# Servo electric cylinder for hire, two versions

**Who and why**
- A rental firm hires linear actuators to factories for test rigs and temporary fixtures.
- Air cylinders cannot hold a set position part-way. Hired units come back dirty and have often been driven into their stops.

**Product**
- An electrically driven push rod.
- Version A: 250 mm stroke, with servo motor.
- Version B: 180 mm stroke, without motor; takes the firm's own.
- 500 of each a year.

**Performance**
- Rated thrust 1,356 N at 250 mm/s; payload 130 kg, also lifted vertically.
- 220 V, 400 W. Drive and safety relay sit in the firm's cabinet.
- Rod turns no more than 1 degree either way.
- Position known at switch-on, without a homing run.
- After a power cut a raised load may sink slowly, but not fall. Nobody stands beneath it.
- A full-speed run into either end, at peak torque, does no damage.

**Size and mass, leads not counted**
- A: at most 500 mm behind the mounting face, within 180 x 110 mm; 8 kg.
- B: within 110 x 75 mm across; 5 kg.

**Must fit**
- Machine: four M8 screws on 80 x 40 mm, 50 mm locating recess, at the rod's end of the unit.
- Load: M20 x 1.5 male thread, 30 mm long.
- Motor: 60 mm frame, 50 mm pilot, four M5 on a 70 mm circle, shaft 14 x 30 mm with 5 mm key; 1.27 N m rated, 3.8 N m peak, 3,000 rpm.
- Magnetic switches for 5 mm T-slots, anywhere along the stroke.

**Surroundings and care**
- Indoors, with dust and chips.
- Regreased between hires without stripping.

**Cost and maker**
- Works cost: €420 for A, €260 for B.
- A small machining shop. At most €5,000 of dedicated tooling for both versions; one fitter with hand tools and a bench press.

**Design reasoning**

**What 400 W has to do**

1. **A ball screw, because the power leaves no slack.** The output is 1,356 N x 0.25 m/s = 339 W. A plain screw at about 40% efficiency would need some 850 W. A ball screw and its drive, taken together at 85%, need 399 W.

2. **Lead 5 mm.** 3,000 rpm x 5 mm gives 250 mm/s. Thrust is 2π x 1.27 N m x 0.85 / 5 mm = 1,356 N, and 4,058 N at peak torque. Lead 10 would halve the thrust. The 130 kg load with the rod takes 1,293 N and the wiper up to 20 N, so 43 N remains. I buy a 16 mm C7 screw set, since a finer grade adds cost that no target asks for.

**Where the motor goes**

3. **Version A folds its motor back beside the barrel.** Piston, nut flange, end pieces, bumpers and 5 mm spare at each end add 103 mm to the stroke, so the barrel is 353 mm. In line, flange, barrel, block, coupling housing and motor would take 14 + 353 + 14 + 72 + 112 = 565 mm, over the limit of 500. Folded, the unit reaches 442 mm behind the mounting face.

4. **A 1:1 toothed belt joins the shafts.** Gears at 75 mm centres would each be 75 mm across and need an oil-tight case. Two 24-tooth HTD 5M pulleys and a 270 mm belt fit those centres exactly: 2 x 75 + 24 x 5. Peak belt pull is 3.8 N m / 19.1 mm = 199 N. The motor slides in slots, and a jack nut pushes it away from the block to tension the belt.

5. **Version B stays in line.** A belt box 162 mm long cannot fit within 110 x 75 mm. A 40 mm jaw coupling sits in a 61 mm square housing. Two plugged holes reach its clamp screws, so the firm can change motors with hexagon keys.

**One barrel section for both versions**

6. **A drawn 6063-T6 extrusion, 61 mm square.** One die gives the bore, key seat, screw cores and eight switch slots, and both barrels are sawn from it. This serves the cost aim better than boring solid bar. The same section in steel would add about 2.5 kg to A and break its 8 kg limit. The bore is drawn at 49.8 and honed to 50 H8.

7. **Four M6 screws at each end.** At peak each carries 4,058 / 4 = 1,015 N, or 50 MPa over 20.1 mm². Spigots centre the end pieces and dowels clock them.

**A rod that slides but does not turn**

8. **A key in the barrel guides the piston.** Flats on the rod would spoil the wiper's round seal. The 8 mm key runs in an 8.2 mm keyway. Peak torque presses on it with 3.8 N m / 22.5 mm = 169 N. Play is about 0.3 degrees either way, and under 0.7 even if the key shifts in its 8.3 mm seat.

9. **Acetal wear rings behind, a bronze bush in front.** The rings are 49.92 mm in the 50 mm bore, so they touch before the keyway can bind. A pin holds each ring's gap over the keyway.

10. **The rod's size follows from the ball nut.** Its rear end must pass over the 28 mm nut body, so it is bored 28.6 inside an M33 x 1.5 thread. Even if the whole peak load crossed that thin wall, stress would be 4,058 / 120 mm² = 34 MPa. The C45 tube is hard chromed to 35 f7 against chips.

**Taking the thrust**

11. **A back-to-back 7201 bearing pair in the rear block.** Pushing loads a shoulder between 32 and 27 mm diameter: 4,058 / 232 mm² = 17.5 MPa. Pulling loads the retainer's four M4 screws at 1,015 N each. An acetal support steadies the screw's far end inside the rod.

**Abuse, dirt and power cuts**

12. **Unequal rubber stops.** A 130 kg load at 0.25 m/s brings 4.1 J, and the motor may still be pushing. The moulded rear pad has 4.5 mm of free squeeze; I estimate 3.5 mm used in a driven overrun. At the rear stop both rods stand 11 mm out of the flange: with 9 mm, that overrun would carry the edge of the lock-screw hole 0.8 mm into the wiper, and the further 2 mm leave it 2 - 0.8 = 1.2 mm clear. The front ring is cut from 3 mm sheet, which saves a second mould but leaves only 2 mm of squeeze.

13. **Sealed, but able to breathe.** A polyurethane wiper cleans the rod, and a sintered breather in the block lets air in and out. For greasing, the fitter opens a plug, runs the nut's nipple under it and uses a needle nozzle.

14. **No holding brake.** After a cut, a contactor in the cabinet shorts the motor's phases. The load should then sink at about 20 mm/s, an estimate to be tested.

15. **No wire enters the barrel.** A multi-turn absolute encoder in the motor knows the position, backed by a cell in the drive for as long as the encoder lead is plugged in. The power and encoder leads leave the motor away from the barrel and do not flex with the stroke. A magnet on the piston works the firm's switches.

**Making 500 of each**

- **Flange, blocks, housing, motor plate, belt cover:** milled from 6061-T6 bar and black anodised. Die casting would need a mould for each shape, beyond the tooling limit.
- **Rods, rod end, retainer, spacers, end washer:** turned from C45, with every turned diameter reached from the two ends.
- **Keys:** milled from C45 bar, flanks ground.
- **Piston:** turned from 6061-T6, with nut seat, rod thread and ring grooves in one holding so that they share an axis.
- **Wear rings, tip support:** turned acetal.
- **Rubber:** front ring die cut, rear pad moulded.
- **Jack nut, rating plate:** hexagon bar; laser-cut sheet.
- **Shared by both versions:** flange, retainer, piston, wear rings, tip support, rod end and bumpers.
- **Bought:** motor, screw set, bearings, lock nuts, belt, pulleys, coupling, bush, wiper, magnet, breather and fasteners.

**Assembly on one bench**

1. Fit dowels, breather, bearings, retainer and rear bumper to the block.
2. Fit pins, wear rings and magnet to the piston. Screw the grease nipple into the ball nut, bolt the piston to the nut, add tip support and clip, and screw in the rod.
3. Pass the screw through the bearings; fit spacer and lock nut.
4. Screw the key into the barrel, slide the barrel over the piston and bolt on the block.
5. Fit bush, bumper and wiper to the flange, then bolt it on. Add the rod end, grease the nut and close the port.
6. **A:** bolt on the plate and fit the jack nut on its stud. Set on the motor with its pulley, its screws left slack; fit the belt and the screw's pulley, tension, tighten the motor, then close the cover.
7. **B:** clamp on the coupling, bolt on the housing, then close its two plugs.

For service, the belt cover comes off with six screws and, once the motor is off, the coupling housing with four.

**Check against the brief**

- **Thrust, speed, payload, 220 V and 400 W:** to be tested; by calculation they are just reached at 85% efficiency. B depends on the firm's motor.
- **Strokes:** met; 260 and 192 mm between stops, for 250 and 180.
- **Rod turning:** met, under 0.7 degrees: (0.1 + 0.15) / 22.5 = 0.011 rad, or 0.64 degrees against 1.
- **Position at switch-on:** A met while the drive's cell lasts and the encoder lead stays plugged in; **missed** once it is unplugged between hires, since the count of turns is then lost and the zero must be taught again. Before release a backup cell must be added on the motor's side of the plug; the model has none yet. B depends on the firm's motor.
- **Power cut:** to be tested, with the contactor that the firm's cabinet must hold. A load that must stay up needs a brake motor on the same face.
- **Driven into the ends:** rear to be tested, since the 3.5 mm overrun is an estimate; front **missed**. A runaway at full speed and peak torque can dent the nut's tracks, so travel limits must be set before the first fast move. Before release the front ring must be thicker; how much has to be worked out and then tested, and each version's barrel, screw and rod grow with it, while the key keeps its length to stay clear of the ring. The model doesn't have this change yet: it still has the 3 mm front ring, with barrels, screws and rods to suit.
- **Size:** met; A is 442 mm behind the face (limit 500) and 163 x 98 across (180 x 110), B is 98 x 65 across (110 x 75).
- **Mass:** met by estimate, 6.2 and 3.9 kg, perhaps 8% more, against 8 and 5; to be weighed.
- **Machine, load and motor fits:** met; the 30 mm stud includes a 3 mm thread relief.
- **Switches:** slots fit; sensing to be tested.
- **Dust:** to be tested.
- **Regreasing:** met for the ball nut, through the side port.
- **Cost:** not costed. The shared section, shared pieces, C7 screw and die-cut front ring serve it, but parts and hours must be priced against €420 and €260 before release.
- **Tooling:** not costed; one extrusion die with its drawing tools, one rubber mould, one cutting die and some drilling jigs have to be quoted, and their total set against €5,000.
- **One fitter:** met; the bush, dowels and pins are pressed, the rest is hand work.
- **Side load:** at the front stop the rear wear ring's centre is only 55 mm behind the bush's, so side loads need an outside guide.
- **Standing loose:** B tips at about 8 degrees, so it is stored lying down.

design.py (build123d, millimetres) builds the pieces and their assembly, and ends with product, the parts list, where each made piece names the folder of its shop programs. Its other words: bodies: what moves as one, the first standing still; joins: how the copies of a body hold; joints: a tree, each at 0 in the pose drawn; holds_by: the pair that keeps a setting, or hand, or load; stops: copies that meet at the end of a range; couples: gears, screws, belts and cables; cables: drawn only; order: each copy with the way it comes from, and how far; show: about six seconds of the product at work; stands: false if it is held, hung or bolted down; mounted: what a wall, door or bench holds; yearly: how many are made in a year; spec: the ratings, loads, sizes and flows of such a product; drives: what moves each axis; tools: tool points with their payload; unit: two parts of one bought reducer or screw. Part 1 of 2:

FILE: design.py
"""Servo electric cylinder, 61 mm frame, in two builds: foldback with its motor, and inline without one."""

import math
from collections import namedtuple

from build123d import *


# ---- Common sizes
EDGE = 0.4  # broken edges
LEAD_IN = 0.5
FRAME = 61
CORNER_CHAMFER = 3
Thread = namedtuple("Thread", "d pitch core clear head")  # tap drill, clearance hole, counterbore
M4, M5, M6 = Thread(4, 0.7, 3.3, 4.5, 7.5), Thread(5, 0.8, 4.2, 5.5, 9.5), Thread(6, 1, 5, 6.6, 11)
M10_FINE = Thread(10, 1, 9, None, None)
DRILL_PAST = 3  # a tap drill goes so far beyond the thread
FINE_PITCH = 1.5
DOWEL_D, DOWEL_LENGTH, DOWEL_DEPTH = 3, 8, 5
DOWEL_SEAT_D, DOWEL_SLIP_D = 2.97, 3.02
DOWEL_DRILL_D, DOWEL_DRILL_DEPTH = 2.8, 6

# ---- Barrel; a cylinder's own frame has z = 0 on the barrel's rear face, the key toward -x and the grease plug toward -y
BORE, DRAWN_BORE = 50, 49.8  # cylinder tube: extruded, drawn over a plug to within 0.08, then honed to H8
BARREL_R = 7
REGISTER_D, REGISTER_DEPTH, REGISTER_CONE = 50.5, 12.5, 60  # a cone leads the wear rings from the register into the bore
TIE_SQUARE, TIE_THREAD, TIE_GRIP = 47, 16, 7.5  # thread and grip
SLOT_AT, SLOT_MOUTH, SLOT_WIDTH, SLOT_DEPTH, SLOT_LIP = 11.2, 5.2, 6.4, 4.4, 1.2  # for 5 mm T-slot switches
FLUTE_AT, FLUTE_WIDTH, FLUTE_DEPTH = 18.8, 4.6, 1.8
PROFILE_R = 0.4
KEY_WIDTH, KEY_HEIGHT, KEY_BACK, KEY_SETBACK = 8, 7, 27.5, 21.5
KEY_SEAT_WIDTH = 8.3
KEY_SCREW_HEAD, KEY_SCREW_LENGTH = 10, 8  # DIN 7991 M5; the tip ends 2 inside the key
FIRST_KEY_SCREW = 41  # behind the flange
BARREL_DOWEL_AT = (24, 17)
PLUG_HEAD_D, PLUG_HEAD, PLUG_THREAD, PLUG_WASHER = 14, 3.5, 6, 1  # the short thread ends inside the barrel's wall

# ---- Front flange
FLANGE_LENGTH, FLANGE_THICK, FLANGE_CHAMFER = 98, 14, 4
MOUNT_PITCH, MOUNT_D = (40, 80), 9
BOSS_D, BOSS_HEIGHT = 50, 4
SPIGOT_D, FLANGE_SPIGOT = 50.45, 12
BUSH_D, BUSH_PRESS, BUSH_WALL, BUSH_LENGTH = 39, 0.06, 1.99, 20
ROD_CLEAR_D = 36
WIPER_D, WIPER_WIDTH, WIPER_MOUTH_D, WIPER_LIP = 43, 5, 40, 1.5  # groove for a DHS 35 wiper
WIPER_PRELOAD, WIPER_TIP, WIPER_HEEL_D = 0.25, 0.5, 37.5  # the thin, greased lip bends aside and drags 20 N at most
BUMPER_THICK, BUMPER_PLAY, FRONT_BUMPER_D, FRONT_BUMPER_SEAT = 3, 0.4, 46, 1  # 90 Shore A: peak thrust squeezes it 0.7
FLANGE_TOP = FLANGE_THICK + BOSS_HEIGHT
BUSH_Z = FRONT_BUMPER_SEAT - FLANGE_SPIGOT
WIPER_Z = FLANGE_TOP - WIPER_LIP - WIPER_WIDTH

# ---- Bearing block and what it holds
BEARING_BORE, BEARING_D, BEARING_WIDTH = 12, 32, 10  # 7201
BEARING_TOP = 6
BEARING_Z = BEARING_TOP - 2 * BEARING_WIDTH
BLOCK_SPIGOT, BLOCK_BORE = 4.5, 27
PILOT_D, PILOT_BORE, PILOT_LENGTH = 43.95, 44, 4
REAR_DOWEL_AT = (0, 26)
RETAINER_D, RETAINER_Z, RETAINER_THICK, RETAINER_CIRCLE, RETAINER_THREAD = 49, 5, 4.5, 41, 10  # stands 0.5 off the block, so that it clamps the outer rings
RETAINER_SEAT_D, RETAINER_RELIEF, RETAINER_BORE = 32.1, 1, 17
# The rear bumper, 90 Shore A, has 4.5 of free squeeze. Peak thrust takes 1.7 of it; an overrun from full speed takes 3 with the payload, 3.5 with the motor pushing.
REAR_BUMPER_D, REAR_BUMPER_BORE, REAR_BUMPER_THICK, REAR_BUMPER_PILOT = 46, 22, 9.5, 5
BUMPER_NOTCH, BUMPER_LOCATOR, BUMPER_LOCATOR_HEIGHT, BUMPER_VENT = 10.5, 8.2, 2, 4  # notches round the nut's and the retainer's screw heads
REAR_BUMPER_Z = RETAINER_Z + RETAINER_THICK
VENT_D, VENT_AT = 3, (-RETAINER_CIRCLE / 2, 0)
PORT_Z, PORT_D = -6, 6
PORT_SEAT, PORT_THREAD = 3, 5.2  # the breather's collar tightens on the flat seat; the thread ends short of the vent
BREATHER_COLLAR_D, BREATHER_COLLAR, BREATHER_LENGTH, BREATHER_WAY_D = 5.5, 2, 4, 2
SPACER_D, SPACER_BORE = 18, 12.05
LOCKNUT_FLATS, LOCKNUT_D, LOCKNUT_THICK, LOCKNUT_SCREW_Z = 19, 22, 8, 3.5

# ---- Ball screw 16 x 5; the nut's body, flange and bolt circle are to DIN 69051, with four holes and the lube hole between two of them
SCREW_D, LEAD = 16, 5
NUT_D, NUT_LENGTH, NUT_FLANGE_D, NUT_FLANGE, NUT_FLATS, NUT_CIRCLE = 28, 42, 48, 10, 40, 38
SCREW_ANGLES = (45, 135, 225, 315)  # of the nut's and the retainer's screws
# To grease the balls, open the plug, run the nipple under it (127.5 off the rear bumper in the foldback, 56.5 in the inline) and press a needle nozzle into its funnel.
LUBE_Z, LUBE_THREAD, LUBE_WAY_D = 5.5, 6.5, 2  # M6 in the flange's rim, into the track between the wipers
NIPPLE_LENGTH, NIPPLE_FUNNEL_D, NIPPLE_WAY_D, NIPPLE_SLOT = 6, 4.5, 1.5, 0.8
NUT_WIPER_D, NUT_WIPER, WIPER_SCREW = 22, 4, 2.5
DEFLECTOR_D, DEFLECTOR_ZS = 8, (19, 25, 31)
SEAT_D, SEAT_KEY, SEAT_KEY_LENGTH = 10, 3, 14
STEP_SETBACK = 1  # the step to the seat lies inside the lock nut at any width of the bearings, so the pulley is clamped on the nut's whole face
TIP_SETBACK, TIP_D, TIP_LENGTH, CLIP_GROOVE_D = 30, 10, 12, 8
SUPPORT_D, SUPPORT_BORE, SUPPORT_LENGTH, SUPPORT_VENT_D, SUPPORT_VENT_CIRCLE = 24.9, 10.1, 11.8, 2.5, 19.5

# ---- Piston, rod and rod end
PISTON_D, PISTON_LENGTH, PISTON_NUT_BORE, PISTON_NUT_DEPTH, PISTON_THREAD = 49.2, 50, 28.02, 17, 12
RING_D, RING_THICK, RING_WIDTH, RING_GROOVE, RING_ZS, RING_GAP = 49.92, 1.5, 7.8, 8, (4, 38), 9.5  # the rings bear before the bush can cock or the keyway bind
RING_PIN_D, RING_PIN_LENGTH, RING_PIN_TOP, RING_PIN_HOLE = 2.5, 6, 24.5, 2.8  # a pin in the air groove keeps each ring's gap on the keyway
RING_PIN_SEAT_D, RING_PIN_DRILL_D, RING_PIN_DRILL_PAST = 2.48, 2.3, 0.6
MAGNET_D, MAGNET_BORE, MAGNET_GROOVE_D, MAGNET_WIDTH, MAGNET_Z, MAGNET_GAP = 48.6, 43, 42.9, 5, 21, 14
KEYWAY_WIDTH, KEYWAY_FLOOR, AIRWAY_WIDTH, AIRWAY_FLOOR = 8.2, 20, 8, 21
KEYWAY_FLARE = (3, 1.5)  # along and across: it catches the key from 6 degrees off
ROD_D, ROD_BORE = 34.93, 25.4  # 35 f7 once it is plated
ROD_THREAD_D, ROD_THREAD, ROD_PILOT_D, ROD_PILOT = 33, 27, 35, 3  # 16 turns in the piston bear twice what the tube's neck does
ROD_SLEEVE_D, ROD_SLEEVE = 28.6, 14  # the rod passes over the ball nut
RELIEF, RELIEF_UNDER, RELIEF_OVER = 3, 2.3, 0.5  # thread reliefs, their diameters to DIN 76
ROD_END_D, ROD_END_LENGTH = 20, 30  # M20 x 1.5
COLLAR_D, COLLAR_HEIGHT, COLLAR_FLATS, COLLAR_ANGLE = 34, 10, 30, 145
SHANK_THREAD_D, SHANK_LENGTH, SHANK_PILOT_D, SHANK_PILOT = 28, 36, 28.46, 7  # the shank stays clear of the screw's tip through the rear bumper's whole squeeze
SOCKET_D, SOCKET_PILOT, SOCKET_THREAD = 28.5, 8, 39
LOCK_SCREW_BACK, LOCK_SCREW_ANGLE, LOCK_SCREW_SINK = 4, 209, 4.6
ROD_TAPER = 1.5  # the tip tapers to the collar, and leads the wiper on
ROD_SHOWING = 11  # keeps the lock screw's hole out of the wiper through the rear bumper's whole squeeze
NUT_HOME = REAR_BUMPER_Z + REAR_BUMPER_THICK
RING_PIN_ZS = [z + RING_GROOVE / 2 for z in RING_ZS]
RING_PIN_DEPTH = AIRWAY_FLOOR + RING_PIN_LENGTH - RING_PIN_TOP
ROD_Z = NUT_FLANGE + PISTON_LENGTH - ROD_PILOT - ROD_THREAD  # from the nut's rear face

# ---- Servo motor, 60 mm frame: 50 pilot, four holes on a 70 circle, shaft 14 x 30
MOTOR_FRAME, MOTOR_PILOT_D, MOTOR_PILOT, MOTOR_SQUARE = 60, 50, 3, 49.5
MOTOR_SHAFT_D, MOTOR_SHAFT, MOTOR_KEY, MOTOR_KEY_LENGTH, MOTOR_KEY_SETBACK = 14, 30, 5, 22, 3
MOTOR_FLANGE, MOTOR_BODY_TOP, MOTOR_SHIELD_TOP, MOTOR_CAP_TOP, MOTOR_TOP = 8, 86, 90, 109, 112
MOTOR_NOTCH_AT, MOTOR_TIES, MOTOR_CAP_SCREWS = 19.5, (31, 53), (52, 31)
CAP_FOOT, CAP_STEP, CROWN_D, CROWN_TOP_D, CROWN_BLEND = 3, 0.5, 57, 44, 12
STATOR_D, STATOR_BORE, STATOR_Z, STATOR_LENGTH, END_TURNS = 54, 30, 23, 44, 7
STATOR_SLOTS, STATOR_SLOT_AT, STATOR_SLOT_MOUTH = 12, STATOR_BORE / 2 + 5, 2  # each slot opens into the bore
ENCODER_BOARD_Z, ENCODER_POSTS = 99, 32
TERMINAL_Z, TERMINAL_HEIGHT, TERMINAL_WIDTH, TERMINAL_DEPTH, TERMINAL_SCREW_Z = 57.5, 32, 34, 12.5, 68
TERMINAL_WAIST, TERMINAL_ARCH, TERMINAL_LIP = 32, 1.5, 1
POWER_EXIT_X, ENCODER_EXIT, LEAD_CLAMP_SCREWS = -35.5, (-39, 98), 14
LEAD_D, WIRE_D = 6, 1.5

# ---- Belt drive, HTD 5M
CENTRES = 75
BOX_LENGTH, BOX_WIDTH, PLATE_THICK, COVER_HEIGHT = 162, 86, 10, 30
BOX_X = (BOX_WIDTH - BOX_LENGTH) / 2
COVER_SCREWS = [(x, y) for x in (-108, -35, 32) for y in (-36, 36)]
COVER_SPOT, COVER_HEAD = 1, 5
COVER_DOWELS = [(-90, 36.5), (4, -36.5)]  # unevenly placed, so that the cover goes on one way only
POCKET, POCKET_R, COVER_FLOOR = (146, 62), 9, 4
PLATE_SCREWS = (26, 50)
TAKE_UP, PILOT_SLOT, NUT_SLOT, NUT_SLOT_DEPTH = 4, 50.1, 8.2, 4.5
NUT_SLOT_LENGTH, SQUARE_NUT, SQUARE_NUT_THICK = 19, 8, 4
TEETH, BELT_PITCH, BELT_WIDTH, BELT_BACK, BELT_TOOTH_R, BELT_TOOTH = 24, 5, 15, 1.7, 1.5, 2.05
PULLEY_D, GROOVE_R, GROOVE_DEPTH, TOOTH_TIP_R = 37.05, 1.65, 2.2, 0.45
PULLEY_LENGTH, PULLEY_FLANGE_D, PULLEY_FLANGE, PULLEY_FLARE, PULLEY_PLAY = 19, 43, 1.5, 0.6, 0.02
PULLEY_HUB_D, PULLEY_HUB, PULLEY_SCREW_ANGLES = 30, 7, (0, 90)  # the motor pulley's set screws are clear of the belt
PULLEY_SCREW_Z = -PULLEY_HUB / 2
KEY_RISE = {MOTOR_KEY: 2.3, SEAT_KEY: 1.4}  # hub keyways to DIN 6885
END_WASHER_D, END_WASHER = 18, 2.5
JACK_HEIGHT, JACK_FLATS, JACK_LENGTH = 10.5, 9.525, 10
JACK_STUD, JACK_SUNK, JACK_THREAD = 20, 8, 10
RATING_PLATE, RATING_THICK, RATING_R = (46, 27), 0.46, 1

# ---- Inline drive
HOUSING_HEIGHT = 72
HOUSING_SCREWS, HOUSING_GRIP = (30, 51), 32
HOUSING_PILOT_D, HOUSING_PILOT, M5_THREAD = 50.02, 4, 13
ACCESS_OFFSET, ACCESS_LOW, ACCESS_HIGH, ACCESS_THREAD, ACCESS_DEPTH = 13, 16.5, 54.5, 8, 20
COUPLING_D, HUB_LENGTH, SPIDER, CLAMP_Z = 40, 17, 16, 6

# ---- The two builds; out: how far the nut stands off its bumper
Build = namedtuple("Build", "barrel block spacer seat key_screws key_pitch grease_z out x turn")
FOLDBACK = Build(barrel=353, block=31, spacer=20, seat=18, key_screws=7, key_pitch=46, grease_z=152, out=9, x=0, turn=0)
INLINE = Build(barrel=285, block=14, spacer=3, seat=17, key_screws=6, key_pitch=40.5, grease_z=81, out=0, x=-213, turn=90)
BUILDS = (FOLDBACK, INLINE)
COVER_Z = COVER_HEAD - COVER_SPOT
PLATE_Z = COVER_Z + COVER_HEIGHT
MOTOR_Z = PLATE_Z + PLATE_THICK
BASE_Z = {FOLDBACK: MOTOR_Z + FOLDBACK.block, INLINE: HOUSING_HEIGHT + INLINE.block}
PULLEY_Z = BASE_Z[FOLDBACK] + BEARING_Z - FOLDBACK.spacer - LOCKNUT_THICK - PULLEY_LENGTH
BELT_Z = PULLEY_Z + PULLEY_FLANGE + 0.5
MOTOR_PULLEY_TOP = BELT_Z + BELT_WIDTH + 0.5 + PULLEY_FLANGE

SHELL, SHELL_R, BOOT_D, BOOT = (30, 17, 22), 1, 12, 8
SHELL_SLIT, SHELL_SCALLOP, SHELL_SEAM, BOOT_RIB = (11, 3), (6, 2.5), 0.4, 0.6  # slit: length, width; scallop: radius, depth
INSERT, INSERT_OUT, INSERT_NOSE, INSERT_STEP, POLE_PITCH = 13, 12, 8, 0.4, 4.14
POWER_PLUG, ENCODER_PLUG = ((-165, 150), 78, 17), ((-139, 150), 25, 10)  # where the lead enters, heading, tilt

UP = (Align.CENTER, Align.CENTER, Align.MIN)
DOWN = (Align.CENTER, Align.CENTER, Align.MAX)


def grid(x, y):
    return [(i * x / 2, j * y / 2) for i, j in ((1, 1), (-1, 1), (-1, -1), (1, -1))]


def polar(d, angles):
    return [(d / 2 * math.cos(math.radians(a)), d / 2 * math.sin(math.radians(a))) for a in angles]


TIES = grid(TIE_SQUARE, TIE_SQUARE)
RETAINER_SCREWS = polar(RETAINER_CIRCLE, SCREW_ANGLES)
NUT_SCREWS = polar(NUT_CIRCLE, SCREW_ANGLES)
MOTOR_HOLES = grid(MOTOR_SQUARE, MOTOR_SQUARE)
SUPPORT_VENTS = polar(SUPPORT_VENT_CIRCLE, range(0, 360, 120))
ACCESS_HOLES = [(ACCESS_OFFSET, ACCESS_HIGH), (-ACCESS_OFFSET, ACCESS_LOW)]


def key_screw_zs(build):
    return [build.barrel - FIRST_KEY_SCREW - k * build.key_pitch for k in range(build.key_screws)]


def rod_length(build):
    return build.barrel + FLANGE_TOP + ROD_SHOWING - NUT_HOME - ROD_Z


def full_travel(build):
    """From bumper to bumper."""
    return build.barrel + BUSH_Z - BUMPER_THICK - NUT_HOME - NUT_FLANGE - PISTON_LENGTH


def above(z, at=(0, 0)):
    """On a face that looks up."""
    return Pos(*at, z)


def below(z, at=(0, 0)):
    """On a face that looks down."""
    return Pos(*at, z) * Rot(180, 0, 0)


def beside(angle, radius, z, offset=0):
    """On a face that looks outward at that angle about z."""
    return Rot(0, 0, angle) * Pos(radius, offset, z) * Rot(0, 90, 0)


def half_section(points):
    """The sketch of a turned piece from its (diameter, z) corners."""
    with BuildSketch(Plane.XZ) as sketch:
        with BuildLine():
            Polyline([(d / 2, z) for d, z in points], close=True)
        make_face()
    return sketch.sketch


def block_outline(x, y, z=0, centre=0, corner=CORNER_CHAMFER):
    with BuildSketch(Plane.XY.offset(z)) as sketch:
        with Locations((centre, 0)):
            Rectangle(x, y)
        chamfer(sketch.vertices(), corner)
    return sketch.sketch


def end_edges(part):
    faces = part.faces().filter_by(Plane.XY).sort_by(Axis.Z)
    return faces[0].outer_wire().edges() + faces[-1].outer_wire().edges()


def rims(part, *circles):
    """The round edges about the z axis that have these (diameter, z)."""
    round_edges = part.edges().filter_by(GeomType.CIRCLE)
    return [e for e in round_edges for d, z in circles if abs(2 * e.radius - d) < 1e-3 and (e.arc_center - Vector(0, 0, z)).length < 1e-3]


def blind(d, depth):
    Cylinder(d / 2, depth, align=DOWN, mode=Mode.SUBTRACT)


def tapped(thread, depth):
    blind(thread.d, depth)
    blind(thread.core, depth + DRILL_PAST)


def dowel_hole(d):
    blind(d, DOWEL_DEPTH)
    blind(DOWEL_DRILL_D, DOWEL_DRILL_DEPTH)


# ---- Made pieces


def barrel_section(bore=BORE):
    face = FRAME / 2
    flute_r = (FLUTE_WIDTH**2 / 4 + FLUTE_DEPTH**2) / (2 * FLUTE_DEPTH)
    with BuildSketch() as section:
        RectangleRounded(FRAME, FRAME, BARREL_R)
        with PolarLocations(0, 4):
            with Locations((face, -SLOT_AT), (face, SLOT_AT)):
                Rectangle(2 * SLOT_DEPTH, SLOT_MOUTH, mode=Mode.SUBTRACT)
                with Locations((-(SLOT_DEPTH + SLOT_LIP) / 2, 0)):
                    RectangleRounded(SLOT_DEPTH - SLOT_LIP, SLOT_WIDTH, PROFILE_R, mode=Mode.SUBTRACT)
            with Locations([(face - FLUTE_DEPTH + flute_r, side * FLUTE_AT) for side in (-1, 1)]):
                Circle(flute_r, mode=Mode.SUBTRACT)
        lips = [v for v in section.vertices() if abs(max(abs(v.X), abs(v.Y)) - face) < 1e-6 and min(abs(v.X), abs(v.Y)) < face - BARREL_R - 1]
        fillet(lips, PROFILE_R)
        Circle(bore / 2, mode=Mode.SUBTRACT)
        with Locations((-KEY_BACK / 2, 0)):
            Rectangle(KEY_BACK, KEY_SEAT_WIDTH, mode=Mode.SUBTRACT)
        with Locations(TIES):
            Circle(M6.core / 2, mode=Mode.SUBTRACT)
    return section.sketch


def barrel(build):
    with BuildPart() as part:
        extrude(barrel_section(), build.barrel, dir=(0, 0, 1))
        with Locations(below(0), above(build.barrel)):
            CounterSinkHole(REGISTER_D / 2, REGISTER_D / 2 + EDGE, REGISTER_DEPTH, 90)
            with Locations(TIES):
                blind(M6.d, TIE_THREAD)
        with Locations(below(REGISTER_DEPTH), above(build.barrel - REGISTER_DEPTH)):
            Cone(BORE / 2 - 1, REGISTER_D / 2, ((REGISTER_D - BORE) / 2 + 1) / math.tan(math.radians(REGISTER_CONE / 2)), align=DOWN, mode=Mode.SUBTRACT)
        with Locations(below(0, BARREL_DOWEL_AT), above(build.barrel, BARREL_DOWEL_AT)):
            dowel_hole(DOWEL_SLIP_D)
        with Locations([beside(180, FRAME / 2, z) for z in key_screw_zs(build)]):
            CounterSinkHole(M5.clear / 2, KEY_SCREW_HEAD / 2, FRAME / 2 - KEY_BACK + 1, 90)
        with Locations(beside(270, FRAME / 2, build.grease_z)):
            blind(M10_FINE.d, FRAME / 4)
    return part.part


def make_long_barrel():
    return barrel(FOLDBACK)


def make_short_barrel():
    return barrel(INLINE)


def guide_key(build):
    """Its back lies on x = 0; z is the barrel's."""
    with BuildPart() as part:
        with BuildSketch(Plane.XY.offset(KEY_SETBACK)):
            Rectangle(KEY_HEIGHT, KEY_WIDTH, align=(Align.MIN, Align.CENTER))
        extrude(amount=build.barrel - 2 * KEY_SETBACK)
        chamfer(part.edges().filter_by(Axis.X), 2 * LEAD_IN)
        with Locations([beside(180, 0, z) for z in key_screw_zs(build)]):
            Hole(M5.d / 2)
    return part.part


def make_long_key():
    return guide_key(FOLDBACK)


def make_short_key():
    return guide_key(INLINE)


def make_front_flange():
    with BuildPart() as part:
        extrude(block_outline(FRAME, FLANGE_LENGTH, corner=FLANGE_CHAMFER), FLANGE_THICK)
        chamfer(end_edges(part), EDGE)
        Cylinder(BOSS_D / 2, FLANGE_TOP, align=UP)
        Cylinder(SPIGOT_D / 2, FLANGE_SPIGOT, align=DOWN)
        Hole(ROD_CLEAR_D / 2)
        with Locations(below(-FLANGE_SPIGOT)):
            blind(FRONT_BUMPER_D, FRONT_BUMPER_SEAT)
            blind(BUSH_D, FRONT_BUMPER_SEAT + BUSH_LENGTH)
        with Locations(above(FLANGE_TOP)):
            blind(WIPER_MOUTH_D, WIPER_LIP)
        with Locations(above(WIPER_Z + WIPER_WIDTH)):
            blind(WIPER_D, WIPER_WIDTH)
        chamfer(rims(part, (BOSS_D, FLANGE_TOP), (SPIGOT_D, -FLANGE_SPIGOT), (BUSH_D, BUSH_Z), (WIPER_MOUTH_D, FLANGE_TOP)), LEAD_IN)
        with Locations([above(FLANGE_THICK, at) for at in TIES]):
            Hole(M6.clear / 2)
            blind(M6.head, FLANGE_THICK - TIE_GRIP)
        with Locations(grid(*MOUNT_PITCH)):
            Hole(MOUNT_D / 2)
        with Locations(below(0, BARREL_DOWEL_AT)):
            dowel_hole(DOWEL_SEAT_D)
    return part.part


def bearing_block(build, thread, screws):
    rear = -build.block
    with BuildPart() as part:
        extrude(block_outline(FRAME, FRAME, rear), build.block)
        chamfer(end_edges(part), EDGE)
        Cylinder(SPIGOT_D / 2, BLOCK_SPIGOT, align=UP)
        Cylinder(PILOT_D / 2, build.block + PILOT_LENGTH, align=DOWN)
        Hole(BLOCK_BORE / 2)
        with Locations(above(BLOCK_SPIGOT)):
            blind(BEARING_D, BLOCK_SPIGOT - BEARING_Z)
        chamfer(rims(part, (SPIGOT_D, BLOCK_SPIGOT), (BEARING_D, BLOCK_SPIGOT), (PILOT_D, rear - PILOT_LENGTH)), LEAD_IN)
        with Locations([above(BLOCK_SPIGOT, at) for at in RETAINER_SCREWS]):
            tapped(M4, RETAINER_THREAD)
        with Locations([below(rear, at) for at in TIES]):
            Hole(M6.clear / 2)
            blind(M6.head, build.block - TIE_GRIP)
        with Locations([below(rear, at) for at in grid(*screws)]):
            if build is INLINE:
                Hole(thread.d / 2)
            else:
                tapped(thread, M5_THREAD)
        with Locations(above(0, BARREL_DOWEL_AT), below(rear, REAR_DOWEL_AT)):
            dowel_hole(DOWEL_SEAT_D)
        with Locations(above(BLOCK_SPIGOT, VENT_AT)):  # the barrel breathes through the side port
            blind(VENT_D, BLOCK_SPIGOT - PORT_Z)
        with Locations(beside(180, FRAME / 2, PORT_Z)):
            blind(PORT_D, PORT_SEAT)
            tapped(M4, PORT_SEAT + PORT_THREAD)
        if build is FOLDBACK:
            with Locations(beside(180, FRAME / 2, rear + JACK_HEIGHT)):
                tapped(M5, JACK_THREAD)
    return part.part


def make_long_block():
    return bearing_block(FOLDBACK, M5, PLATE_SCREWS)


def make_short_block():
    return bearing_block(INLINE, M4, HOUSING_SCREWS)


def retainer_outline():
    """Outside and inside, each from the rear face forward; z is the barrel's."""
    top, relief = REAR_BUMPER_Z + REAR_BUMPER_PILOT, BEARING_TOP + RETAINER_RELIEF
    outside = [(RETAINER_D, RETAINER_Z), (RETAINER_D, REAR_BUMPER_Z), (REAR_BUMPER_BORE, REAR_BUMPER_Z), (REAR_BUMPER_BORE, top - EDGE), (REAR_BUMPER_BORE - 2 * EDGE, top)]
    inside = [(RETAINER_SEAT_D + 2 * EDGE, RETAINER_Z), (RETAINER_SEAT_D, RETAINER_Z + EDGE), (RETAINER_SEAT_D, BEARING_TOP), (BLOCK_BORE, BEARING_TOP), (BLOCK_BORE, relief), (RETAINER_BORE, relief), (RETAINER_BORE, top)]
    return outside, inside


def make_retainer():
    outside, inside = retainer_outline()
    with BuildPart() as part:
        revolve(half_section(outside + inside[::-1]), Axis.Z)
        with Locations(RETAINER_SCREWS):
            Hole(M4.clear / 2)
        with Locations(VENT_AT):
            Hole(VENT_D / 2)
    return part.part


def ring(outside, inside, height, edge=0):
    with BuildPart() as part:
        with BuildSketch():
            Circle(outside / 2)
            Circle(inside / 2, mode=Mode.SUBTRACT)
        extrude(amount=height)
        if edge:
            chamfer(part.edges().filter_by(GeomType.CIRCLE), edge)
    return part.part


def make_long_spacer():
    return ring(SPACER_D, SPACER_BORE, FOLDBACK.spacer, EDGE)


def make_short_spacer():
    return ring(SPACER_D, SPACER_BORE, INLINE.spacer, EDGE)


def make_end_washer():
    return ring(END_WASHER_D, M4.clear, END_WASHER, EDGE)


def make_front_bumper():
    return ring(FRONT_BUMPER_D - BUMPER_PLAY, ROD_CLEAR_D, BUMPER_THICK)


def notches(width, circle, angle, z=0):
    """Four round-ended notches that run outward from that circle."""
    with BuildSketch(Plane.XY.offset(z)) as sketch:
        with PolarLocations(circle / 2 + width / 2, 4, angle):
            SlotCenterToCenter(width, width)
    return sketch.sketch


def make_rear_bumper():
    """Four lobes bear on the nut's flange between its screws; the heads of the retainer's screws clock it."""
    with BuildPart() as part:
        add(ring(REAR_BUMPER_D, REAR_BUMPER_BORE + BUMPER_PLAY, REAR_BUMPER_THICK))
        extrude(notches(BUMPER_LOCATOR, RETAINER_CIRCLE, SCREW_ANGLES[0]), REAR_BUMPER_THICK, mode=Mode.SUBTRACT)
        extrude(notches(BUMPER_NOTCH, NUT_CIRCLE, SCREW_ANGLES[0], BUMPER_LOCATOR_HEIGHT), REAR_BUMPER_THICK, mode=Mode.SUBTRACT)
        extrude(notches(BUMPER_VENT, RETAINER_CIRCLE, 0), REAR_BUMPER_THICK, mode=Mode.SUBTRACT)
    return part.part


def make_tip_support():
    with BuildPart() as part:
        add(ring(SUPPORT_D, SUPPORT_BORE, SUPPORT_LENGTH, LEAD_IN))
        with Locations(SUPPORT_VENTS):
            Hole(SUPPORT_VENT_D / 2)
    return part.part


def make_piston():
    with BuildPart() as part:
        Cylinder(PISTON_D / 2, PISTON_LENGTH, align=UP)
        Hole(PISTON_NUT_BORE / 2)
        with Locations(above(PISTON_LENGTH)):
            blind(ROD_PILOT_D, ROD_PILOT)
            blind(ROD_THREAD_D, PISTON_LENGTH - PISTON_NUT_DEPTH)
        with Locations(above(PISTON_NUT_DEPTH + RELIEF)):
            blind(ROD_THREAD_D + RELIEF_OVER, RELIEF)
        chamfer(rims(part, (PISTON_D, 0), (PISTON_D, PISTON_LENGTH), (PISTON_NUT_BORE, 0), (ROD_PILOT_D, PISTON_LENGTH)), LEAD_IN)
        with Locations([above(z) for z in RING_ZS]):
            add(ring(BORE, RING_D - 2 * RING_THICK, RING_GROOVE), mode=Mode.SUBTRACT)
        with Locations(above(MAGNET_Z)):
            add(ring(BORE, MAGNET_GROOVE_D, MAGNET_WIDTH), mode=Mode.SUBTRACT)
        with BuildSketch(Plane.YZ.offset(-KEYWAY_FLOOR)):
            half, (along, across) = KEYWAY_WIDTH / 2, KEYWAY_FLARE
            flank = [(half + across, 0), (half, along), (half, PISTON_LENGTH - along), (half + across, PISTON_LENGTH)]
            Polygon(*flank, *[(-y, z) for y, z in flank[::-1]], align=None)
        extrude(amount=-PISTON_D / 2, mode=Mode.SUBTRACT)
        with BuildSketch():
            with Locations((AIRWAY_FLOOR, 0)):
                Rectangle(BORE, AIRWAY_WIDTH, align=(Align.MIN, Align.CENTER))
        extrude(amount=PISTON_LENGTH, mode=Mode.SUBTRACT)
        with Locations([below(0, at) for at in NUT_SCREWS]):
            tapped(M5, PISTON_THREAD)
        with Locations([beside(0, AIRWAY_FLOOR, z) for z in RING_PIN_ZS]):
            blind(RING_PIN_SEAT_D, RING_PIN_DEPTH)
            blind(RING_PIN_DRILL_D, RING_PIN_DEPTH + RING_PIN_DRILL_PAST)
    return part.part


def split_ring(outside, inside, height, gap):
    with BuildPart() as part:
        add(ring(outside, inside, height))
        Box(outside, gap, height, align=(Align.MAX, Align.CENTER, Align.MIN), mode=Mode.SUBTRACT)
    return part.part


def make_wear_ring():
    with BuildPart() as part:
        add(split_ring(RING_D, RING_D - 2 * RING_THICK, RING_WIDTH, RING_GAP))
        with Locations(beside(0, RING_D / 2, RING_WIDTH / 2)):
            blind(RING_PIN_HOLE, 2 * RING_THICK)
    return part.part


def rod(build):
    length, neck = rod_length(build), ROD_THREAD_D - RELIEF_UNDER
    with BuildPart() as part:
        revolve(half_section([(ROD_BORE, 0), (ROD_THREAD_D, 0), (ROD_THREAD_D, ROD_THREAD - RELIEF), (neck, ROD_THREAD - RELIEF), (neck, ROD_THREAD), (ROD_D, ROD_THREAD), (ROD_D, length - ROD_TAPER), (COLLAR_D, length), (ROD_BORE, length)]), Axis.Z)
        with Locations(above(length)):
            blind(SOCKET_D, SOCKET_PILOT)
            blind(SHANK_THREAD_D, SOCKET_THREAD)
        with Locations(above(length - SOCKET_THREAD)):
            blind(SHANK_THREAD_D + RELIEF_OVER, RELIEF)
        with Locations(below(0)):
            blind(ROD_SLEEVE_D, ROD_SLEEVE)
        chamfer(rims(part, (ROD_THREAD_D, 0)), 2 * LEAD_IN)
        chamfer(rims(part, (SOCKET_D, length), (ROD_BORE, ROD_SLEEVE)), LEAD_IN)
        with Locations(beside(0, ROD_D / 2, length - LOCK_SCREW_BACK)):
            CounterSinkHole(M4.d / 2, LOCK_SCREW_SINK / 2, ROD_D / 4, 90)
    return part.part


def make_long_rod():
    return rod(FOLDBACK)


def make_short_rod():
    return rod(INLINE)


def make_rod_end():
    """Stands on the underside of its collar."""
    top, neck, shank_neck = COLLAR_HEIGHT + ROD_END_LENGTH, ROD_END_D - RELIEF_UNDER, SHANK_THREAD_D - RELIEF_UNDER
    shank = [(0, -SHANK_LENGTH), (SHANK_THREAD_D, -SHANK_LENGTH), (SHANK_THREAD_D, -SHANK_PILOT - RELIEF), (shank_neck, -SHANK_PILOT - RELIEF), (shank_neck, -SHANK_PILOT), (SHANK_PILOT_D, -SHANK_PILOT), (SHANK_PILOT_D, 0)]
    stud = [(COLLAR_D, 0), (COLLAR_D, COLLAR_HEIGHT), (neck, COLLAR_HEIGHT), (neck, COLLAR_HEIGHT + RELIEF), (ROD_END_D, COLLAR_HEIGHT + RELIEF), (ROD_END_D, top), (0, top)]
    with BuildPart() as part:
        revolve(half_section(shank + stud), Axis.Z)
        chamfer(rims(part, (SHANK_THREAD_D, -SHANK_LENGTH), (ROD_END_D, top)), 2 * LEAD_IN)
        chamfer(rims(part, (COLLAR_D, COLLAR_HEIGHT)), LEAD_IN)
        with Locations(beside(0, COLLAR_D, 0), beside(180, COLLAR_D, 0)):
            Box(2 * top, COLLAR_D, COLLAR_D - COLLAR_FLATS / 2, align=DOWN, mode=Mode.SUBTRACT)
    return part.part


def make_coupling_housing():
    with BuildPart() as part:
        extrude(block_outline(FRAME, FRAME), HOUSING_HEIGHT)
        chamfer(end_edges(part), EDGE)
        Hole(PILOT_BORE / 2)
        with Locations(below(0)):  # takes a 60 mm servo motor
            blind(HOUSING_PILOT_D, HOUSING_PILOT)
            with Locations(MOTOR_HOLES):
                tapped(M5, M5_THREAD)
            with Locations(grid(*HOUSING_SCREWS)):
                Hole(M4.clear / 2)
                blind(M4.head, HOUSING_HEIGHT - HOUSING_GRIP)
        chamfer(rims(part, (PILOT_BORE, HOUSING_HEIGHT), (HOUSING_PILOT_D, 0)), EDGE)
        with Locations(above(HOUSING_HEIGHT, REAR_DOWEL_AT)):
            dowel_hole(DOWEL_SLIP_D)
        with Locations([beside(180, FRAME / 2, z, -y) for y, z in ACCESS_HOLES]):
            blind(M10_FINE.d, ACCESS_THREAD)
            blind(M10_FINE.core, ACCESS_DEPTH)
    return part.part


def make_motor_plate():
    with BuildPart() as part:
        extrude(block_outline(BOX_LENGTH, BOX_WIDTH, centre=BOX_X), PLATE_THICK)
        chamfer(end_edges(part), EDGE)
        Hole(PILOT_BORE / 2)
        chamfer(rims(part, (PILOT_BORE, PLATE_THICK)), EDGE)
        with BuildSketch():  # the motor slides to tension the belt
            with Locations((-CENTRES, 0)):
                SlotCenterToCenter(TAKE_UP, PILOT_SLOT)
                with Locations(MOTOR_HOLES):
                    SlotCenterToCenter(TAKE_UP, M5.clear)
        extrude(amount=PLATE_THICK, mode=Mode.SUBTRACT)
        with BuildSketch():  # keeps the nuts from turning
            with Locations([(x - CENTRES, y) for x, y in MOTOR_HOLES]):
                SlotOverall(NUT_SLOT_LENGTH, NUT_SLOT)
        extrude(amount=NUT_SLOT_DEPTH, mode=Mode.SUBTRACT)
        with Locations([below(0, at) for at in grid(*PLATE_SCREWS)]):
            Hole(M5.clear / 2)
            blind(M5.head, M5.d)
        with Locations(COVER_SCREWS):
            Hole(M5.d / 2)
        with Locations(above(PLATE_THICK, REAR_DOWEL_AT)):
            dowel_hole(DOWEL_SLIP_D)
        with Locations([below(0, at) for at in COVER_DOWELS]):
            dowel_hole(DOWEL_SEAT_D)
    return part.part


def make_belt_cover():
    with BuildPart() as part:
        extrude(block_outline(BOX_LENGTH, BOX_WIDTH, centre=BOX_X), COVER_HEIGHT)
        chamfer(end_edges(part), EDGE)
        with BuildSketch(Plane.XY.offset(COVER_FLOOR)):
            with Locations((BOX_X, 0)):
                RectangleRounded(*POCKET, POCKET_R)
        extrude(amount=COVER_HEIGHT, mode=Mode.SUBTRACT)
        with Locations([below(0, at) for at in COVER_SCREWS]):
            Hole(M5.clear / 2)
            blind(M5.head, COVER_SPOT)
        with Locations([above(COVER_HEIGHT, at) for at in COVER_DOWELS]):
            dowel_hole(DOWEL_SLIP_D)
    return part.part


def make_jack_nut():
    corners = JACK_FLATS / math.cos(math.radians(30))
    with BuildPart() as part:
        with BuildSketch():
            RegularPolygon(JACK_FLATS / 2, 6, major_radius=False)
        extrude(amount=JACK_LENGTH)
        cone = (corners - JACK_FLATS) / 2
        revolve(half_section([(M5.d, 0), (JACK_FLATS, 0), (corners + 2 * cone, 2 * cone), (corners + 2 * cone, JACK_LENGTH - 2 * cone), (JACK_FLATS, JACK_LENGTH), (M5.d, JACK_LENGTH)]), Axis.Z, mode=Mode.INTERSECT)
    return part.part


def make_rating_plate():
    with BuildPart() as part:
        with BuildSketch():
            RectangleRounded(*RATING_PLATE, RATING_R)
        extrude(amount=RATING_THICK)
    return part.part


# ---- Bought: standard parts


def hex_socket(flats, depth, z):
    with BuildPart() as part:
        with BuildSketch(Plane.XY.offset(z)):
            RegularPolygon(flats / 2, 6, major_radius=False)
        extrude(amount=-depth)
    return part.part


def socketed(points, flats, depth):
    """A turned screw with a hexagon socket in its top."""
    with BuildPart() as part:
        revolve(half_section(points), Axis.Z)
        add(hex_socket(flats, depth, max(z for _, z in points)), mode=Mode.SUBTRACT)
    return part.part


def shank(d, length):
    return [(0, -length), (0.8 * d, -length), (d, 0.1 * d - length)]


def make_cap_screw(d, length):
    """ISO 4762."""
    head, flats = {2.5: (4.5, 2), 3: (5.5, 2.5), 4: (7, 3), 5: (8.5, 4), 6: (10, 5)}[d]
    return socketed([*shank(d, length), (d, 0), (head, 0), (head, 0.9 * d), (head - 0.2 * d, d), (0, d)], flats, 0.55 * d)


def make_set_screw(d, length):
    """ISO 4026."""
    return socketed([*shank(d, length), (d, 0), (0, 0)], d / 2, min(0.39 * length, 0.6 * d))


def make_button_screw(d, length):
    """ISO 7380."""
    head = [(1.9 * d, 0), (1.9 * d, 0.1 * d), (1.65 * d, 0.3 * d), (0.85 * d, 0.55 * d), (0, 0.55 * d)]
    return socketed([*shank(d, length), (d, 0), *head], {4: 2.5, 5: 3}[d], 0.375 * d)


def make_key_screw():
    """DIN 7991 M5 x 8."""
    return socketed([*shank(M5.d, KEY_SCREW_LENGTH), (M5.d, (M5.d - KEY_SCREW_HEAD) / 2), (KEY_SCREW_HEAD, 0), (0, 0)], 3, 2.3)


def make_plug():
    """Collared screw plug M10 x 1, short."""
    return socketed([(0, -PLUG_THREAD), (9, -PLUG_THREAD), (10, LEAD_IN - PLUG_THREAD), (10, 0), (PLUG_HEAD_D, 0), (PLUG_HEAD_D, PLUG_HEAD - EDGE), (PLUG_HEAD_D - 2 * EDGE, PLUG_HEAD), (0, PLUG_HEAD)], 5, 5)


def make_breather():  # its sintered filter is drawn as a hole
    """Stands on the underside of its collar."""
    collar = [(BREATHER_COLLAR_D, 0), (BREATHER_COLLAR_D, BREATHER_COLLAR - EDGE), (BREATHER_COLLAR_D - 2 * EDGE, BREATHER_COLLAR), (0, BREATHER_COLLAR)]
    with BuildPart() as part:
        add(socketed([*shank(M4.d, BREATHER_LENGTH), (M4.d, 0), *collar], 2.5, 1.5))
        Hole(BREATHER_WAY_D / 2)
    return part.part


def make_square_nut():
    """DIN 557 M5; its flat face is at z = 0."""
    top = SQUARE_NUT_THICK
    with BuildPart() as part:
        Box(SQUARE_NUT, SQUARE_NUT, top, align=UP)
        revolve(half_section([(M5.d, 0), (SQUARE_NUT + 4, 0), (SQUARE_NUT + 4, top - 1.2), (SQUARE_NUT - 0.4, top), (M5.d, top)]), Axis.Z, mode=Mode.INTERSECT)
    return part.part


def make_dowel(d=DOWEL_D, length=DOWEL_LENGTH):
    """ISO 2338."""
    with BuildPart() as part:
        Cylinder(d / 2, length, align=UP)
        chamfer(part.edges().filter_by(GeomType.CIRCLE), 0.1 * d)
    return part.part


def make_clip():
    """DIN 6799, for a groove of 8."""
    with BuildPart() as part:
        add(ring(16, CLIP_GROOVE_D, 1))
        Box(8, 6.5, 1, align=(Align.MIN, Align.CENTER, Align.MIN), mode=Mode.SUBTRACT)
    return part.part


def parallel_key(width, length, shaft, z):
    """DIN 6885 A, as it lies in its shaft, toward +x with its middle at z."""
    with BuildPart() as part:
        with BuildSketch(Plane.YZ.offset(shaft / 2 - 0.6 * width)):
            with Locations((0, z)):
                SlotOverall(length, width, rotation=90)
        extrude(amount=width)
    return part.part


def make_lock_nut():
    with BuildPart() as part:
        with BuildSketch():
            Rectangle(LOCKNUT_FLATS, LOCKNUT_FLATS, rotation=45)
            Circle(LOCKNUT_D / 2, mode=Mode.INTERSECT)
            Circle(BEARING_BORE / 2, mode=Mode.SUBTRACT)
        extrude(amount=LOCKNUT_THICK)
        with Locations([beside(a, LOCKNUT_D / 2, LOCKNUT_SCREW_Z) for a in (0, 90)]):
            blind(M4.d, LOCKNUT_D / 2)
    return part.part


def inner_race(bore, outside, width):
    pitch, ball = (bore + outside) / 2, 0.28 * (outside - bore)
    with BuildPart() as part:
        add(ring(pitch - 0.6 * ball, bore, width, 0.3))
        with Locations(above(width / 2)):
            Torus(pitch / 2, ball / 2 + 0.02, mode=Mode.SUBTRACT)
    return part.part


def outer_race(bore, outside, width):  # balls and cage are one with it; contact angle and seals are left out
    pitch, ball = (bore + outside) / 2, 0.28 * (outside - bore)
    with BuildPart() as part:
        add(ring(outside, pitch + 0.6 * ball, width, 0.3))
        with Locations(above(width / 2 - 0.5)):
            add(ring(pitch + 1, pitch - 1, 1))
        with Locations(above(width / 2)):
            with PolarLocations(pitch / 2, 10, 18):
                Sphere(ball / 2, rotation=(0, 90, 0))
    return part.part


def make_wiper():
    """DHS 35; its lip is drawn into the rod by its preload."""
    top, lip = WIPER_WIDTH + WIPER_LIP, ROD_D - 2 * WIPER_PRELOAD
    heel = [(WIPER_HEEL_D, WIPER_WIDTH - 2), (WIPER_HEEL_D, 0), (WIPER_D, 0), (WIPER_D, WIPER_WIDTH), (WIPER_HEEL_D, WIPER_WIDTH)]
    with BuildPart() as part:
        revolve(half_section([*heel, (lip + 2 * WIPER_TIP, top), (lip, top), (lip, top - WIPER_TIP)]), Axis.Z)
    return part.part


def make_sealing_washer():
    return ring(PLUG_HEAD_D, M10_FINE.d + 0.2, PLUG_WASHER)


def make_magnet_ring():
    return split_ring(MAGNET_D, MAGNET_BORE, MAGNET_WIDTH - 0.2, MAGNET_GAP)


def make_bush():  # drawn as bought, before the seat closes it, and without its seam
    free = BUSH_D + BUSH_PRESS
    return ring(free, free - 2 * BUSH_WALL, BUSH_LENGTH, LEAD_IN)


def pulley_teeth():  # the HTD grooves are drawn round
    with BuildSketch(Plane.XY.offset(PULLEY_FLANGE)) as sketch:
        Circle(PULLEY_D / 2)
        with PolarLocations(PULLEY_D / 2 - GROOVE_DEPTH + GROOVE_R, TEETH):
            Circle(GROOVE_R, mode=Mode.SUBTRACT)
        fillet([v for v in sketch.vertices() if math.hypot(v.X, v.Y) > PULLEY_D / 2 - 1e-3], TOOTH_TIP_R)
    return sketch.sketch


def hub_keyway(shaft, key, length):
    """Toward +x, from z = 0."""
    with BuildPart() as part:
        Box(shaft / 2 + KEY_RISE[key], key + PULLEY_PLAY, length, align=(Align.MIN, Align.CENTER, Align.MIN))
    return part.part


def pulley(shaft, key, hub=0):
    """One flared flange each: the two pulleys face opposite ways and keep the belt between them. A hub lies behind the flange."""
    bore = shaft + PULLEY_PLAY
    with BuildPart() as part:
        revolve(half_section([(0, 0), (PULLEY_FLANGE_D, 0), (PULLEY_FLANGE_D, PULLEY_FLANGE - PULLEY_FLARE), (PULLEY_D + 1, PULLEY_FLANGE), (0, PULLEY_FLANGE)]), Axis.Z)
        extrude(pulley_teeth(), PULLEY_LENGTH - PULLEY_FLANGE, dir=(0, 0, 1))
        if hub:
            Cylinder(PULLEY_HUB_D / 2, hub, align=DOWN)
            with Locations([beside(a, PULLEY_HUB_D / 2, PULLEY_SCREW_Z) for a in PULLEY_SCREW_ANGLES]):
                blind(M4.d, PULLEY_HUB_D / 2)
        Hole(bore / 2)
        chamfer(rims(part, (bore, -hub), (bore, PULLEY_LENGTH)), EDGE)
        with Locations(above(-hub)):
            add(hub_keyway(shaft, key, hub + PULLEY_LENGTH), mode=Mode.SUBTRACT)
    return part.part


def make_motor_pulley():
    return pulley(MOTOR_SHAFT_D, MOTOR_KEY, PULLEY_HUB)


def make_screw_pulley():
    return pulley(SEAT_D, SEAT_KEY)


def make_belt():
    land, tooth = PULLEY_D / 2, PULLEY_D / 2 - BELT_TOOTH + BELT_TOOTH_R
    wrap = polar(2 * tooth, [-90 + k * 360 / TEETH for k in range(TEETH // 2)])
    run = [(-k * BELT_PITCH, tooth) for k in range(CENTRES // BELT_PITCH)]
    with BuildPart() as part:
        with BuildSketch():
            with Locations((-CENTRES / 2, 0)):
                SlotCenterToCenter(CENTRES, 2 * (land + BELT_BACK))
                SlotCenterToCenter(CENTRES, 2 * land, mode=Mode.SUBTRACT)
            with Locations(wrap + run + [(-CENTRES - x, -y) for x, y in wrap + run]):
                Circle(BELT_TOOTH_R)
        extrude(amount=BELT_WIDTH)
    return part.part


# ---- Bought: ball screw, with its ends machined
# z is the barrel's. Screw and nut are drawn without their right-hand track and its balls


def lock_nut_z(build):
    return BEARING_Z - build.spacer - LOCKNUT_THICK


def tip_z(build):
    return build.barrel - TIP_SETBACK


def make_seat_key():
    return parallel_key(SEAT_KEY, SEAT_KEY_LENGTH, SEAT_D, lock_nut_z(FOLDBACK) - FOLDBACK.seat / 2)

def make_ball_screw(build):
    nut, tip = lock_nut_z(build), tip_z(build)
    end, step, groove = nut - build.seat, nut + STEP_SETBACK, tip + TIP_LENGTH
    rear = [(0, end), (SEAT_D - 1, end), (SEAT_D, end + LEAD_IN), (SEAT_D, step), (BEARING_BORE - 1, step), (BEARING_BORE, step + LEAD_IN), (BEARING_BORE, BEARING_TOP), (SCREW_D, BEARING_TOP)]
    front = [(SCREW_D, tip), (TIP_D, tip), (TIP_D, groove), (CLIP_GROOVE_D, groove), (CLIP_GROOVE_D, groove + 1.05), (TIP_D, groove + 1.05), (TIP_D, groove + 3), (TIP_D - 1, groove + 3.5), (0, groove + 3.5)]
    with BuildPart() as part:
        revolve(half_section(rear + front), Axis.Z)
        if build is FOLDBACK:
            add(make_seat_key(), mode=Mode.SUBTRACT)
            with Locations(below(end)):
                tapped(M4, 9)
    return part.part


def make_nut_wiper():
    """A push fit in the nut's end."""
    return ring(NUT_WIPER_D + 0.04, SCREW_D + 0.4, NUT_WIPER)


def make_deflector():
    with BuildPart() as part:
        add(ring(NUT_D - 0.4, NUT_WIPER_D - 3, 2 * DEFLECTOR_D).moved(above(-DEFLECTOR_D)))
        with Locations(beside(0, NUT_D, 0)):
            Cylinder(DEFLECTOR_D / 2, NUT_D, align=DOWN, mode=Mode.INTERSECT)
    return part.part


DEFLECTORS = [Rot(0, 0, 60 + 120 * k) * above(z) for k, z in enumerate(DEFLECTOR_ZS)]
WIPER_SCREW_ZS = (NUT_WIPER - 1.5, NUT_LENGTH - NUT_WIPER + 1.5)
LUBE_HOLE = beside(270, NUT_FLANGE_D / 2, LUBE_Z)


def make_ball_nut():
    with BuildPart() as part:
        with BuildSketch():
            Circle(NUT_FLANGE_D / 2)
            Rectangle(NUT_FLATS, NUT_FLANGE_D + 1, mode=Mode.INTERSECT)
            with Locations(NUT_SCREWS):
                Circle(M5.clear / 2, mode=Mode.SUBTRACT)
        extrude(amount=NUT_FLANGE)
        Cylinder(NUT_D / 2 - 0.01, NUT_LENGTH, align=UP)
        Hole(SCREW_D / 2 + 0.05)
        with Locations(below(0), above(NUT_LENGTH)):
            blind(NUT_WIPER_D, NUT_WIPER)
        with Locations([at * beside(0, NUT_D / 2, 0) for at in DEFLECTORS]):
            blind(DEFLECTOR_D, (NUT_D - NUT_WIPER_D + 3) / 2 + 0.9)
        with Locations([beside(0, NUT_FLATS / 2, z) for z in WIPER_SCREW_ZS]):
            blind(WIPER_SCREW, NUT_FLATS / 4)
        with Locations(LUBE_HOLE):
            blind(M6.d, LUBE_THREAD)
            blind(LUBE_WAY_D, NUT_FLANGE_D / 2)
    return part.part


def make_grease_nipple():  # drawn without its ball valve
    """Headless and slotted, with the funnel of DIN 3405."""
    funnel = [(NIPPLE_FUNNEL_D, 0), (NIPPLE_WAY_D, (NIPPLE_WAY_D - NIPPLE_FUNNEL_D) / 2), (NIPPLE_WAY_D, -NIPPLE_LENGTH)]
    with BuildPart() as part:
        revolve(half_section([*shank(M6.d, NIPPLE_LENGTH)[1:], (M6.d, 0), *funnel]), Axis.Z)
        Box(M6.d + 1, NIPPLE_SLOT, NIPPLE_SLOT, align=DOWN, mode=Mode.SUBTRACT)
    return part.part


# ---- Bought: jaw coupling


def sectors(outside, inside, angles, z):
    with BuildSketch(Plane.XY.offset(z)) as sketch:
        for a in angles:
            Polygon((0, 0), *polar(2 * outside, (a - 15, a + 15)), align=None)
        Circle(outside / 2, mode=Mode.INTERSECT)
        Circle(inside / 2, mode=Mode.SUBTRACT)
    return sketch.sketch


def make_hub(bore, key=None):
    """Stands on its outer face, slit toward -y; a keyway to DIN 6885 lies opposite."""
    with BuildPart() as part:
        add(ring(COUPLING_D, bore, HUB_LENGTH, EDGE))
        extrude(sectors(COUPLING_D - 2 * EDGE, COUPLING_D / 2 + 1, (90, 210, 330), HUB_LENGTH), SPIDER - 1, dir=(0, 0, 1))
        Box(1.5, COUPLING_D, HUB_LENGTH, align=(Align.CENTER, Align.MAX, Align.MIN), mode=Mode.SUBTRACT)
        if key:
            add(hub_keyway(bore, key, HUB_LENGTH), rotation=(0, 0, 90), mode=Mode.SUBTRACT)
        with Locations(beside(180, COUPLING_D / 2, CLAMP_Z, ACCESS_OFFSET)):
            Hole(M5.d / 2)
            blind(M5.clear, COUPLING_D / 2)
            blind(M5.head, COUPLING_D / 2 - CLAMP_Z)
    return part.part


def make_spider():
    with BuildPart() as part:
        add(ring(COUPLING_D / 2, MOTOR_SHAFT_D + 1, SPIDER))
        extrude(sectors(COUPLING_D - 2 * EDGE, MOTOR_SHAFT_D + 2, range(0, 360, 60), 0), SPIDER, dir=(0, 0, 1))
    return part.part


# ---- Bought: servo motor; z = 0 on its mounting face, leads toward -x

FRONT_BEARING, REAR_BEARING = (15, 35, 11), (12, 28, 8)  # 6202 and 6001
REAR_BEARING_Z = MOTOR_BODY_TOP - REAR_BEARING[2]
MOTOR_FACE = -MOTOR_FRAME / 2
LEAD_WINDOW_Z = STATOR_Z + STATOR_LENGTH + END_TURNS + 4
ENCODER_OUTLET = Pos(ENCODER_EXIT[0], 0, ENCODER_EXIT[1]) * Rot(0, 225, 0)
LEAD_CLAMP = [ENCODER_OUTLET * Pos(0, side * LEAD_CLAMP_SCREWS / 2) for side in (-1, 1)]


def motor_section(z, frame=MOTOR_FRAME):
    """The square frame, with a rounded notch at each corner for the mounting screws."""
    with BuildSketch(Plane.XY.offset(z)) as sketch:
        Rectangle(frame, frame)
        with GridLocations(2 * MOTOR_NOTCH_AT + 20, 2 * MOTOR_NOTCH_AT + 20, 2, 2):
            RectangleRounded(20, 20, 5, mode=Mode.SUBTRACT)
        fillet([v for v in sketch.vertices() if max(abs(v.X), abs(v.Y)) > frame / 2 - 1e-3], 1)
    return sketch.sketch


def tie_pockets(z, height):
    with BuildPart() as part:
        with BuildSketch(Plane.XY.offset(z)):
            with Locations(grid(MOTOR_TIES[0], MOTOR_TIES[1] + 6)):
                SlotCenterToCenter(6, 6.4, rotation=90)
        extrude(amount=height)
    return part.part


def make_motor_front():
    with BuildPart() as part:
        with BuildSketch():
            RectangleRounded(MOTOR_FRAME, MOTOR_FRAME, 3.5)
            with Locations(MOTOR_HOLES):
                Circle(M5.clear / 2, mode=Mode.SUBTRACT)
            with Locations(grid(*MOTOR_TIES)):
                Circle(1.5, mode=Mode.SUBTRACT)
        extrude(amount=MOTOR_FLANGE)
        Cylinder(MOTOR_PILOT_D / 2, MOTOR_PILOT, align=DOWN)
        Cylinder(FRONT_BEARING[1] / 2 + 3, FRONT_BEARING[2] + 1, align=UP)
        Hole(FRONT_BEARING[0] / 2 + 0.5)
        with Locations(above(FRONT_BEARING[2] + 1)):
            blind(FRONT_BEARING[1], FRONT_BEARING[2])
            blind(FRONT_BEARING[1] - 5, FRONT_BEARING[2] + 1)
        add(tie_pockets(0, 5), mode=Mode.SUBTRACT)
    return part.part


def make_motor_frame():
    with BuildPart() as part:
        extrude(motor_section(MOTOR_FLANGE), MOTOR_BODY_TOP - MOTOR_FLANGE, dir=(0, 0, 1))
        with BuildSketch():
            Circle(STATOR_D / 2)
            with Locations(grid(*MOTOR_TIES)):
                Circle(1.5)
            with Locations(grid(28, MOTOR_FRAME)):
                Rectangle(4, 0.6)
        extrude(amount=MOTOR_BODY_TOP, mode=Mode.SUBTRACT)
        with Locations(beside(180, MOTOR_FRAME / 2, LEAD_WINDOW_Z)):
            Box(7, 12, 6, align=DOWN, mode=Mode.SUBTRACT)
        with Locations([beside(180, MOTOR_FRAME / 2, TERMINAL_SCREW_Z, side * (TERMINAL_WIDTH / 2 - 4)) for side in (-1, 1)]):
            blind(3, 4)
    return part.part


def make_motor_rear():
    with BuildPart() as part:
        extrude(motor_section(MOTOR_BODY_TOP), MOTOR_SHIELD_TOP - MOTOR_BODY_TOP, dir=(0, 0, 1))
        with Locations(above(MOTOR_BODY_TOP)):
            Cylinder(REAR_BEARING[1] / 2 + 3, REAR_BEARING[2], align=DOWN)
        with Locations(below(REAR_BEARING_Z)):
            blind(REAR_BEARING[1], REAR_BEARING[2])
            blind(REAR_BEARING[1] - 4, REAR_BEARING[2] + 1)
        with Locations([above(MOTOR_SHIELD_TOP, at) for at in polar(ENCODER_POSTS, (0, 120, 240))]):
            Cylinder(2.5, ENCODER_BOARD_Z - MOTOR_SHIELD_TOP, align=UP)
        with Locations(above(MOTOR_SHIELD_TOP)):
            Hole(5)
            with Locations(grid(*MOTOR_TIES) + grid(*MOTOR_CAP_SCREWS)):
                Hole(1.5)
    return part.part


def make_encoder_cap():
    x, z = ENCODER_EXIT
    with BuildPart() as part:
        extrude(motor_section(MOTOR_SHIELD_TOP, MOTOR_FRAME - 2 * CAP_STEP), MOTOR_CAP_TOP - MOTOR_SHIELD_TOP, dir=(0, 0, 1))
        chamfer(part.faces().sort_by(Axis.Z)[-1].edges(), 0.6)
        extrude(motor_section(MOTOR_SHIELD_TOP), CAP_FOOT, dir=(0, 0, 1))
        with BuildSketch(Plane.XZ) as crown:
            Polygon((0, MOTOR_CAP_TOP), (CROWN_D / 2, MOTOR_CAP_TOP), (CROWN_TOP_D / 2, MOTOR_TOP), (0, MOTOR_TOP), align=None)
            fillet(crown.vertices().sort_by(Axis.X)[-2], CROWN_BLEND)
        revolve(axis=Axis.Z)
        with BuildSketch(Plane.XZ) as nose:
            Polygon((-20, MOTOR_TOP - 0.3), (-35.5, MOTOR_TOP - 0.3), (x - 3, z + 6.5), (x - 3, z + 3), (x + 5, z - 5), (-20, z - 5), align=None)
            fillet(nose.vertices().filter_by(lambda v: v.X < -21), 2)
        extrude(amount=10, both=True)
        with Locations(below(MOTOR_SHIELD_TOP)):
            blind(48, MOTOR_CAP_TOP - MOTOR_SHIELD_TOP)
        with Locations(ENCODER_OUTLET):
            blind(LEAD_D + 0.2, 9)
        with Locations(LEAD_CLAMP):
            blind(2.5, 7)
        with Locations(beside(180, -x - 3, z + 6)):
            blind(LEAD_D + 2, 15)
        add(tie_pockets(MOTOR_SHIELD_TOP, 4.5), mode=Mode.SUBTRACT)
        with Locations([above(MOTOR_TOP, at) for at in grid(*MOTOR_CAP_SCREWS)]):
            Hole(1.5)
            blind(6.4, MOTOR_TOP - MOTOR_CAP_TOP)
    return part.part
